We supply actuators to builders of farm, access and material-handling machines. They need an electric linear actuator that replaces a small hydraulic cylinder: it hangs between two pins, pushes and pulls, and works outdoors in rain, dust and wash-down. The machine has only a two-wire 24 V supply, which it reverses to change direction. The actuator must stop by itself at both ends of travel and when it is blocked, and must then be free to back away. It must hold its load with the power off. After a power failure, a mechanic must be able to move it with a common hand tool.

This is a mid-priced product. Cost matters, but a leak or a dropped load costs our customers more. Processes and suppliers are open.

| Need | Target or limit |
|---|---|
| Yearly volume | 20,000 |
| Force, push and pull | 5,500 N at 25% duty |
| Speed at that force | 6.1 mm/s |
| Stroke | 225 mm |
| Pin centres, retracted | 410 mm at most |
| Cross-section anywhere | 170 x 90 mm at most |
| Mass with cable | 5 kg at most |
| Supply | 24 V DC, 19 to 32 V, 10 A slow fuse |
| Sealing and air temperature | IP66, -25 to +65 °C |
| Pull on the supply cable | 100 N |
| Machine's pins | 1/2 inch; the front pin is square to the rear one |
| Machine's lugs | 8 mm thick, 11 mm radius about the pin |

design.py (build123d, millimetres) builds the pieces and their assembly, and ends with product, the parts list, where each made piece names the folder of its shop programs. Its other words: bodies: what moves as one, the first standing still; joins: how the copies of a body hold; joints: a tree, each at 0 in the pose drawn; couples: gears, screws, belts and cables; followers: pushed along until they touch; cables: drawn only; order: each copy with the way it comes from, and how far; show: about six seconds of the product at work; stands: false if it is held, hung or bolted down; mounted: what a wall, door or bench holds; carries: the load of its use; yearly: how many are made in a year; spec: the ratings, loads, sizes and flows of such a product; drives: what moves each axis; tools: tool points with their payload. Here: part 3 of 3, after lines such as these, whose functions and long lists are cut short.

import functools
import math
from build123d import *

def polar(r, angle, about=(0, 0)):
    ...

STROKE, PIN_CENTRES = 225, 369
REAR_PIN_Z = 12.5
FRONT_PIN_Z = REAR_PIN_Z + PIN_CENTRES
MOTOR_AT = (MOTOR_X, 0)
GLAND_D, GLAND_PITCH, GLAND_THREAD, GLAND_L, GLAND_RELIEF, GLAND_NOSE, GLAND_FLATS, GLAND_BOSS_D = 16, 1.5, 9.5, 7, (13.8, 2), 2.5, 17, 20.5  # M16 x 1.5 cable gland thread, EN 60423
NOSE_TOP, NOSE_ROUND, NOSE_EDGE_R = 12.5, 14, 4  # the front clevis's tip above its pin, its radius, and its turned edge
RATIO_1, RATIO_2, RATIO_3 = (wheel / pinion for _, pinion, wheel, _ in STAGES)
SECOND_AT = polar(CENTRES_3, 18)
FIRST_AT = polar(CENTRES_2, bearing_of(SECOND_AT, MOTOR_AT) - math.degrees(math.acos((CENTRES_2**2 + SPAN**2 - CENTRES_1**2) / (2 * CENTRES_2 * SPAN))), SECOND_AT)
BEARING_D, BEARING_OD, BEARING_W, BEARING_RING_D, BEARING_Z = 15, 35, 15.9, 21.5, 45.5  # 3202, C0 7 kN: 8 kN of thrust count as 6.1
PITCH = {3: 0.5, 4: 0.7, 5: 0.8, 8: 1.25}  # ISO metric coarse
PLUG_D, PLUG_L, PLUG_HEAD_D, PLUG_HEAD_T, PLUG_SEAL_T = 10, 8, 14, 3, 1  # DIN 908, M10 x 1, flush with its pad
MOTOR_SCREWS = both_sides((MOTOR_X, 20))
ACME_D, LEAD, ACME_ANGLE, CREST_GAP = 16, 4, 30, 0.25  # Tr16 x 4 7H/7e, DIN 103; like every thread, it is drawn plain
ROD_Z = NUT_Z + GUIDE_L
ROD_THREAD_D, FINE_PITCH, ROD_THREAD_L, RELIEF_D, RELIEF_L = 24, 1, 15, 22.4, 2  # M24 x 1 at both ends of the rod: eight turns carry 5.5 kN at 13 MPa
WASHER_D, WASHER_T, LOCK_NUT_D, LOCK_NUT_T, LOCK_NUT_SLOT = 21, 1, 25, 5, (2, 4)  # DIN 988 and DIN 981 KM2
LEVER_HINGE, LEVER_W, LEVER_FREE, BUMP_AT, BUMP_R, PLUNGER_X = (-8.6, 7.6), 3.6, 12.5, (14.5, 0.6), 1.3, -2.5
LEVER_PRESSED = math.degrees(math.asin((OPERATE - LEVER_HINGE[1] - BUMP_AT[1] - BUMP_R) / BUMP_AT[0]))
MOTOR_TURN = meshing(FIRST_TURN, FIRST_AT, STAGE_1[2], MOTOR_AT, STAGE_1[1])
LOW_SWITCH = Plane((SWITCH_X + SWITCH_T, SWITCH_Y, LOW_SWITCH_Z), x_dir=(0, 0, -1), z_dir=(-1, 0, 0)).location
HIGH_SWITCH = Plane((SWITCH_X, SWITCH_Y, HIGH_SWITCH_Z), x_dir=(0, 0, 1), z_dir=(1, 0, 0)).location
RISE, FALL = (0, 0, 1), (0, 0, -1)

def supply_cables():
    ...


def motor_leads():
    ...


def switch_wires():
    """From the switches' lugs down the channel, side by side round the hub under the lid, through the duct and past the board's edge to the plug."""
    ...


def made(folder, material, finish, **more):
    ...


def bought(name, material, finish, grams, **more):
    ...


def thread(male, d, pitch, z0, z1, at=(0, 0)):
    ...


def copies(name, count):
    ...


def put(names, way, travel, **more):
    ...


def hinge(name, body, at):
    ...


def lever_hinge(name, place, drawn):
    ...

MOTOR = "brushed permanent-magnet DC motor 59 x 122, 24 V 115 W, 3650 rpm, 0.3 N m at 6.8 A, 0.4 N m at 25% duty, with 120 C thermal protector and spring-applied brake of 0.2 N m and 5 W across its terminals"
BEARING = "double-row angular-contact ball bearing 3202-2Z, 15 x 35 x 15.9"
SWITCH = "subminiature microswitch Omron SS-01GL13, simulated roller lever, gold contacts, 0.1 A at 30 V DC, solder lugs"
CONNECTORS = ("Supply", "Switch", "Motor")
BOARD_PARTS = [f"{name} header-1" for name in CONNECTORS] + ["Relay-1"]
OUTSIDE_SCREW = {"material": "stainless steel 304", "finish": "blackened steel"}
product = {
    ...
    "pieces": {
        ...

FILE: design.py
        "Wire duct": made("wire_duct", "PA6", "grey plastic"),
        "Outlet cap": made("outlet_cap", "TPE", "#1c1c1e plastic"),
        "Cable outlet": made("cable_outlet", "acetal (POM)", "#1c1c1e plastic", threads=[thread(True, GLAND_D, GLAND_PITCH, -GLAND_RELIEF[1], -GLAND_L)]),
        "Cable seal": made("cable_seal", "rubber NBR", "black rubber"),
        "Case gasket": made("case_gasket", "rubber NBR", "black rubber"),
        "Cover gasket": made("cover_gasket", "rubber NBR", "black rubber"),
        "Tube gasket": made("tube_gasket", "rubber NBR", "black rubber"),
        "Rod seal": made("rod_seal", "rubber NBR", "black rubber"),
        "Cut-off board": made("cutoff_board", "FR4", "green"),
        "Motor stator": bought(MOTOR, "steel", "zinc steel", 700, threads=[thread(False, 5, PITCH[5], 0, 8.5, (0, y)) for _, y in MOTOR_SCREWS]),
        "Motor rotor": bought(MOTOR, "steel", "steel", 450),
        "Motor brake": bought(MOTOR, "steel", "zinc steel", 200),
        "Bearing inner ring": bought(BEARING, "bearing steel 100Cr6", "steel", 21),
        "Bearing outer ring": bought(BEARING, "bearing steel 100Cr6", "steel", 45),
        "Bearing nut": bought("slotted lock nut DIN 981 KM2, M15 x 1, 25 x 5", "steel", "steel", 10, threads=[thread(False, BEARING_D, FINE_PITCH, 0, LOCK_NUT_T)]),
        "Bearing washer": bought("shim ring 15 x 21 x 1, steel, DIN 988", "steel", "steel", 1.3),
        "Neck bush": bought("wrapped composite bush 20 x 22 x 8", "steel-backed bronze with PTFE", "bronze", 4),
        "Gear bush": bought("drawn cup needle bearing HK0608, 6 x 10 x 8", "case-hardened sheet steel", "bright steel", 2.1),
        "Rod bush": bought("split rod guide ring 27.5 x 30.5 x 9.7, fabric-reinforced phenolic with PTFE", "phenolic laminate", "brown plastic", 1.6, flexible=True),
        "Vent plug": bought("porous PTFE vent plug 8 x 3, IP67, 0.8 l/min at 70 mbar", "PTFE", "white plastic", 0.2),  # a stroke draws 134 cm3 in 37 s: 20 mbar
        "Shim": bought("shim ring 6 x 12 x 0.5, steel, DIN 988", "steel", "steel", 0.3),
        "Key": bought("parallel key DIN6885 A 5 x 5 x 12, steel C45", "steel C45", "bright steel", 2.1),
        "Spring pin": bought("slotted spring pin ISO 8752 2 x 10, heavy duty, 2.82 kN", "spring steel", "oiled spring steel", 0.15, flexible=True),
        "Front O-ring": {"bought": "ORING 21.5x1.5"},
        "Rear O-ring": {"bought": "ORING 36x1.5"},
        "Sealing ring": bought("bonded seal M3, 3.6 x 7.5 x 1, stainless steel and nitrile", "stainless steel 316", "stainless steel", 0.2),
        "Plug seal": bought("flat sealing ring DIN 7603 10 x 13.5 x 1, aluminium", "aluminium", "bright aluminium", 0.16),
        "Manual drive plug": bought("screw plug DIN 908 M10 x 1, hexagon socket, stainless", "stainless steel 304", "stainless steel", 7, threads=[thread(True, PLUG_D, FINE_PITCH, 0, -PLUG_L)]),
        "Dowel": {"bought": "ISO2338 4x10"},
        "Tip screw": {"bought": "ISO4762 M8x20"},  # class 12.9
        "Motor screw": {"bought": "ISO4762 M5x10"},
        "Case screw": {"bought": "ISO4762 M4x25", **OUTSIDE_SCREW},
        "Clevis screw": {"bought": "ISO4762 M5x16", **OUTSIDE_SCREW},
        "Cover screw": {"bought": "ISO4762 M3x12", **OUTSIDE_SCREW},
        "Cap screw": {"bought": "ISO7045 M3x12", **OUTSIDE_SCREW},
        "Tube screw": {"bought": "ISO7045 M3x16", **OUTSIDE_SCREW},
        "Board screw": {"bought": "ISO7045 M3x8"},
        "Duct screw": {"bought": "ISO7045 M3x8"},
        "Switch case": bought(SWITCH, "pbt", "black plastic", 1.3),
        "Switch lever": bought(SWITCH, "stainless steel 301", "stainless steel", 0.15, flexible=True),
        "Switch lugs": bought(SWITCH, "brass", "silver-plated", 0.11),
        "Supply header": bought("keyed board connector Molex Mega-Fit 76829-0102, 2 ways, 23 A 600 V", "LCP with tinned copper pins", "black plastic", 1.9),
        "Supply plug": bought("crimp plug Molex Mega-Fit 171692-0102, 2 ways, 12 to 16 AWG, 23 A 600 V", "PA66", "black plastic", 2),
        "Motor header": bought("keyed board connector JST B2P-VH, 2 ways, 10 A 250 V", "PA66 with tinned brass pins", "white plastic", 0.6),
        "Motor plug": bought("crimp plug JST VHR-2N, 2 ways, 10 A 250 V", "PA66", "white plastic", 0.7),
        "Switch header": bought("keyed board connector JST B3B-PH-K-S, 3 ways, 2 A 100 V", "PA66 with tinned brass pins", "white plastic", 0.2),
        "Switch plug": bought("crimp plug JST PHR-3, 3 ways, 2 A 100 V", "PA66", "white plastic", 0.15),
        "Relay": bought("changeover power relay Schrack RT31L012, coil 12 V DC 33 mA, 16 A at 30 V DC, 80 A inrush", "PBT with silver tin oxide contacts", "orange plastic", 14),
    },
    "bodies": {
        "frame": ["Upper housing-1"],
        "rod": ["Rod-1", "Front clevis-1", "Front O-ring-1", "Drive nut-1", "Nut guide-1"],
        "screw": ["Lead screw-1", "Tip guide-1", "Tip screw-1", "Output gear-1", "Key-1", "Bearing inner ring-1", "Bearing washer-1", "Bearing nut-1"],
        "second cluster": ["Second cluster-1", "Second shaft-1"],
        "first cluster": ["First cluster-1", "First shaft-1"],
        "rotor": ["Motor rotor-1", "Motor pinion-1", "Spring pin-1"],
        "retract lever": ["Switch lever-1"],
        "extend lever": ["Switch lever-2"],
    },
    "joins": [
        *[[bush, "Lower housing-1", "press"] for bush in ("Gear bush-1", "Gear bush-2", "Dowel-1", "Dowel-2")],
        *[[bush, "Upper housing-1", "press"] for bush in ("Gear bush-3", "Gear bush-4", "Neck bush-1")],
        ["First cluster-1", "First shaft-1", "press"], ["Second cluster-1", "Second shaft-1", "press"], ["Spring pin-1", "Motor pinion-1", "press"], ["Spring pin-1", "Motor rotor-1", "press"],
        ["Nut guide-1", "Drive nut-1", "press"],
        ["Rod seal-1", "Front cap-1", "snap"], ["Rod bush-1", "Front cap-1", "snap"],
        *[["Switch carrier-1", case, "stake"] for case in copies("Switch case", 2)],
        *[[part, "Cut-off board-1", "solder"] for part in BOARD_PARTS],
        *[[f"{name} plug-1", f"{name} header-1", "snap"] for name in CONNECTORS],
        # These four are screwed, and locked with anaerobic adhesive; the front clevis is locked at the angle ordered
        ["Drive nut-1", "Rod-1", "glue"], ["Front clevis-1", "Rod-1", "glue"], ["Tip screw-1", "Lead screw-1", "glue"], ["Bearing nut-1", "Lead screw-1", "glue"],
        ["Outlet cap-1", "Motor cover-1", "snap"], ["Vent plug-1", "Outlet cap-1", "press"],
    ],
    "joints": [
        # The switches end the stroke; the screw's collar and the tip guide are hard stops 2.5 further on, and the latest switch stops the rod within 2.1.
        {"name": "stroke", "type": "slide", "on": "frame", "moves": "rod", "at": [0, 0, ROD_Z], "axis": [0, 0, 1], "range": [0, STROKE]},
        hinge("screw", "screw", (0, 0)), hinge("second cluster", "second cluster", SECOND_AT), hinge("first cluster", "first cluster", FIRST_AT), hinge("rotor", "rotor", MOTOR_AT),
        lever_hinge("retract lever", LOW_SWITCH, LEVER_PRESSED), lever_hinge("extend lever", HIGH_SWITCH, LEVER_FREE),
    ],
    "couples": [
        {"follows": "screw", "drive": "stroke", "ratio": -360 / LEAD, "between": ["Lead screw-1", "Drive nut-1"]},
        {"follows": "second cluster", "drive": "screw", "ratio": -RATIO_3, "between": ["Second cluster-1", "Output gear-1"]},
        {"follows": "first cluster", "drive": "second cluster", "ratio": -RATIO_2, "between": ["First cluster-1", "Second cluster-1"]},
        {"follows": "rotor", "drive": "first cluster", "ratio": -RATIO_1, "between": ["Motor pinion-1", "First cluster-1"]},
    ],
    "followers": [{"joint": "retract lever", "between": ["Switch lever-1", "Nut guide-1"], "toward": -1},
                  {"joint": "extend lever", "between": ["Switch lever-2", "Nut guide-1"], "toward": -1}],
    # 0.3 N m x 39.9 x 0.89 for the gears on their needle bearings is 10.6 N m, which a 4 mm lead at 35% turns into 5.8 kN; the board cuts off at 9.4 A, 8 kN.
    # 3650 rpm gives 6.1 mm/s. The thread (lead angle 5.2 degrees) locks down to a friction of 0.088. Below that the motor's brake holds: it gives
    # 8 N m at the screw, and the rated load on a frictionless thread asks for 3.5. The motor is shorted whenever it isn't fed.
    "drives": [{"joint": "stroke", "by": ["Motor stator-1", "Motor rotor-1"], "rated": 5500, "peak": 8000, "speed": 6.1, "brake": True}],
    "tools": [{"on": "Front clevis-1", "at": [0, 0, FRONT_PIN_Z], "payload_kg": 560}],
    # One rail: 24 V DC (19 to 32) from the installer's 10 A fuse, stop button and reversing switch; 7 A, 27 A for 0.2 s at the start.
    # Supply cable, 2 x 14 AWG, to J1. Red, J1.1, runs through relay K1 (NO to COM) to J3.2, the motor (two 16 AWG leads), J3.1, shunt R6
    # and back to J1.2; red on plus runs the rod out. At rest K1 shorts the motor through R1, which stops the rod within 0.6 mm. The brake's coil lies across the motor's tabs.
    # K1 has a 12 V coil, so that it pulls in hot at 19 V; U3 pulses it through Q1 at 20 kHz, 65% for 0.1 s and 45% to hold, so that it stays cool at 32 V.
    # The limit switches carry 80 mA at most, for K1's coil and the 5 V of amplifier U2 and controller U3: from J2.3 through the extend switch (NC to COM) when red is plus, from J2.1
    # through the retract switch when black is, and back to J2.2, on three 26 AWG wires with a link between the COMs. So an open switch or wire drops K1,
    # and the other polarity backs off. U3 drops K1 too when the current is over 9.4 A once the start's peak has passed, and bars that way until the rod has backed off.
    "cables": supply_cables() + motor_leads() + switch_wires(),
    "order": [
        {"put": ["Upper housing-1"]},
        put(["Neck bush-1", "Gear bush-3", "Gear bush-4"], FALL, 30),
        {"group": "ram", "steps": [
            {"put": ["Lead screw-1"]},
            put("Drive nut-1", RISE, 264),
            put("Nut guide-1", RISE, 265), put("Tip guide-1", RISE, 10), put("Tip screw-1", RISE, 25), put("Rod-1", RISE, 260)]},
        put("Wire duct-1", FALL, 30),
        put("Duct screw-1", FALL, 30),
        put("Tube gasket-1", RISE, 20),
        # The strip comes with its wires and plug; in the open socket, the plug is pushed through the duct, and the wires are laid and covered
        {"group": "switch strip", "steps": [
            {"put": ["Switch carrier-1"]},
            put(["Switch case-1", "Switch lugs-1", "Switch lever-1"], (1, 0, 0), 10), put(["Switch case-2", "Switch lugs-2", "Switch lever-2"], (1, 0, 0), 10)]},
        put("@switch strip", RISE, 30),
        put("Wire lid-1", RISE, 30),
        {"put": ["@ram"], "path": [[0, 0, 75], [60, 0, 0]]},
        put("Outer tube-1", RISE, 285),

        put(copies("Sealing ring", 4), FALL, 25),
        put(copies("Tube screw", 4), FALL, 40),
        put("Tube gasket-2", RISE, 20),
        {"group": "cap", "steps": [{"put": ["Front cap-1"]}, put("Rod bush-1", RISE, 20), put("Rod seal-1", RISE, 10)]},
        put("@cap", RISE, 35),
        put(copies("Cap screw", 4), RISE, 25),
        {"group": "front clevis", "steps": [{"put": ["Front clevis-1"]}, put("Front O-ring-1", FALL, 15)]},
        put("@front clevis", RISE, 20),
        {"group": "board", "steps": [{"put": ["Cut-off board-1"]}, put(BOARD_PARTS, RISE, 8)]},
        put("@board", RISE, 15),
        put(copies("Board screw", 2), RISE, 20),
        {"group": "motor", "steps": [{"put": ["Motor stator-1", "Motor rotor-1", "Motor brake-1"]}, put("Motor pinion-1", FALL, 15), put("Spring pin-1", (*polar(1, MOTOR_TURN), 0), 15)]},
        put("@motor", RISE, 60),
        put(copies("Motor screw", 2), FALL, 30),
        {"put": ["Key-1"], "path": [[4, 0, 0], [0, 0, -45]]},
        put("Output gear-1", FALL, 45),
        {"group": "second cluster", "steps": [{"put": ["Second shaft-1"]}, put("Second cluster-1", RISE, 30), put("Shim-4", RISE, 10), put("Shim-2", FALL, 10)]},
        put("@second cluster", FALL, 50),
        {"group": "first cluster", "steps": [{"put": ["First shaft-1"]}, put("First cluster-1", RISE, 25), put("Shim-3", RISE, 10), put("Shim-1", FALL, 10)]},
        put("@first cluster", FALL, 40),
        put("Case gasket-1", FALL, 35),
        {"group": "lower housing", "steps": [{"put": ["Lower housing-1"]}, put(["Gear bush-1", "Gear bush-2", "Dowel-1", "Dowel-2"], RISE, 25)]},
        put("@lower housing", FALL, 35),
        put(copies("Case screw", 6), FALL, 40),
        put(["Bearing inner ring-1", "Bearing outer ring-1"], FALL, 30),
        put("Bearing washer-1", FALL, 20),
        put("Bearing nut-1", FALL, 20),
        {"group": "rear clevis", "steps": [{"put": ["Rear clevis-1"]}, put("Rear O-ring-1", RISE, 5)]},
        put("@rear clevis", FALL, 15),
        put(copies("Clevis screw", 4), FALL, 60),
        put("Plug seal-1", FALL, 10),
        put("Manual drive plug-1", FALL, 15),
        put([f"{name} plug-1" for name in CONNECTORS], RISE, 15),
        # Gasket, cover, seal and outlet slide down over the cable's free end
        put("Cover gasket-1", RISE, 110),
        {"group": "outlet cap", "steps": [{"put": ["Outlet cap-1"]}, put("Vent plug-1", FALL, 10)]},
        {"group": "cover", "steps": [{"put": ["Motor cover-1"]}, put("@outlet cap", RISE, 12)]},
        put("@cover", RISE, 300),
        put("Cable seal-1", RISE, 25),
        put("Cable outlet-1", RISE, 15),
        put(copies("Cover screw", 5), RISE, 120),
    ],
    "show": [{"move": {"stroke": STROKE}, "seconds": 3, "steady": True}, {"move": {"stroke": 0}, "seconds": 3, "steady": True}],
    "carries": [{"on": ["Front clevis-1"], "newtons": 5500}],
    "stands": False,
    "mounted": ["Rear clevis-1"],  # it hangs between two pins of the machine, and can swing on them
    "spec": {
        "size": [151.5, 79, PIN_CENTRES + REAR_PIN_Z + NOSE_TOP],
        "grams": 4750,
        "volts": 24, "watts": 168, "ip": 66,
        "loads": [{"on": "Front clevis-1", "newtons": 5500, "way": [0, 0, way], "at": [0, 0, FRONT_PIN_Z]} for way in (-1, 1)],
        "work": [{"drive": "stroke", "by": "motor", "out": "stroke", "travel": STROKE, "newtons": 5500, "rated": 5500}],
    },
}
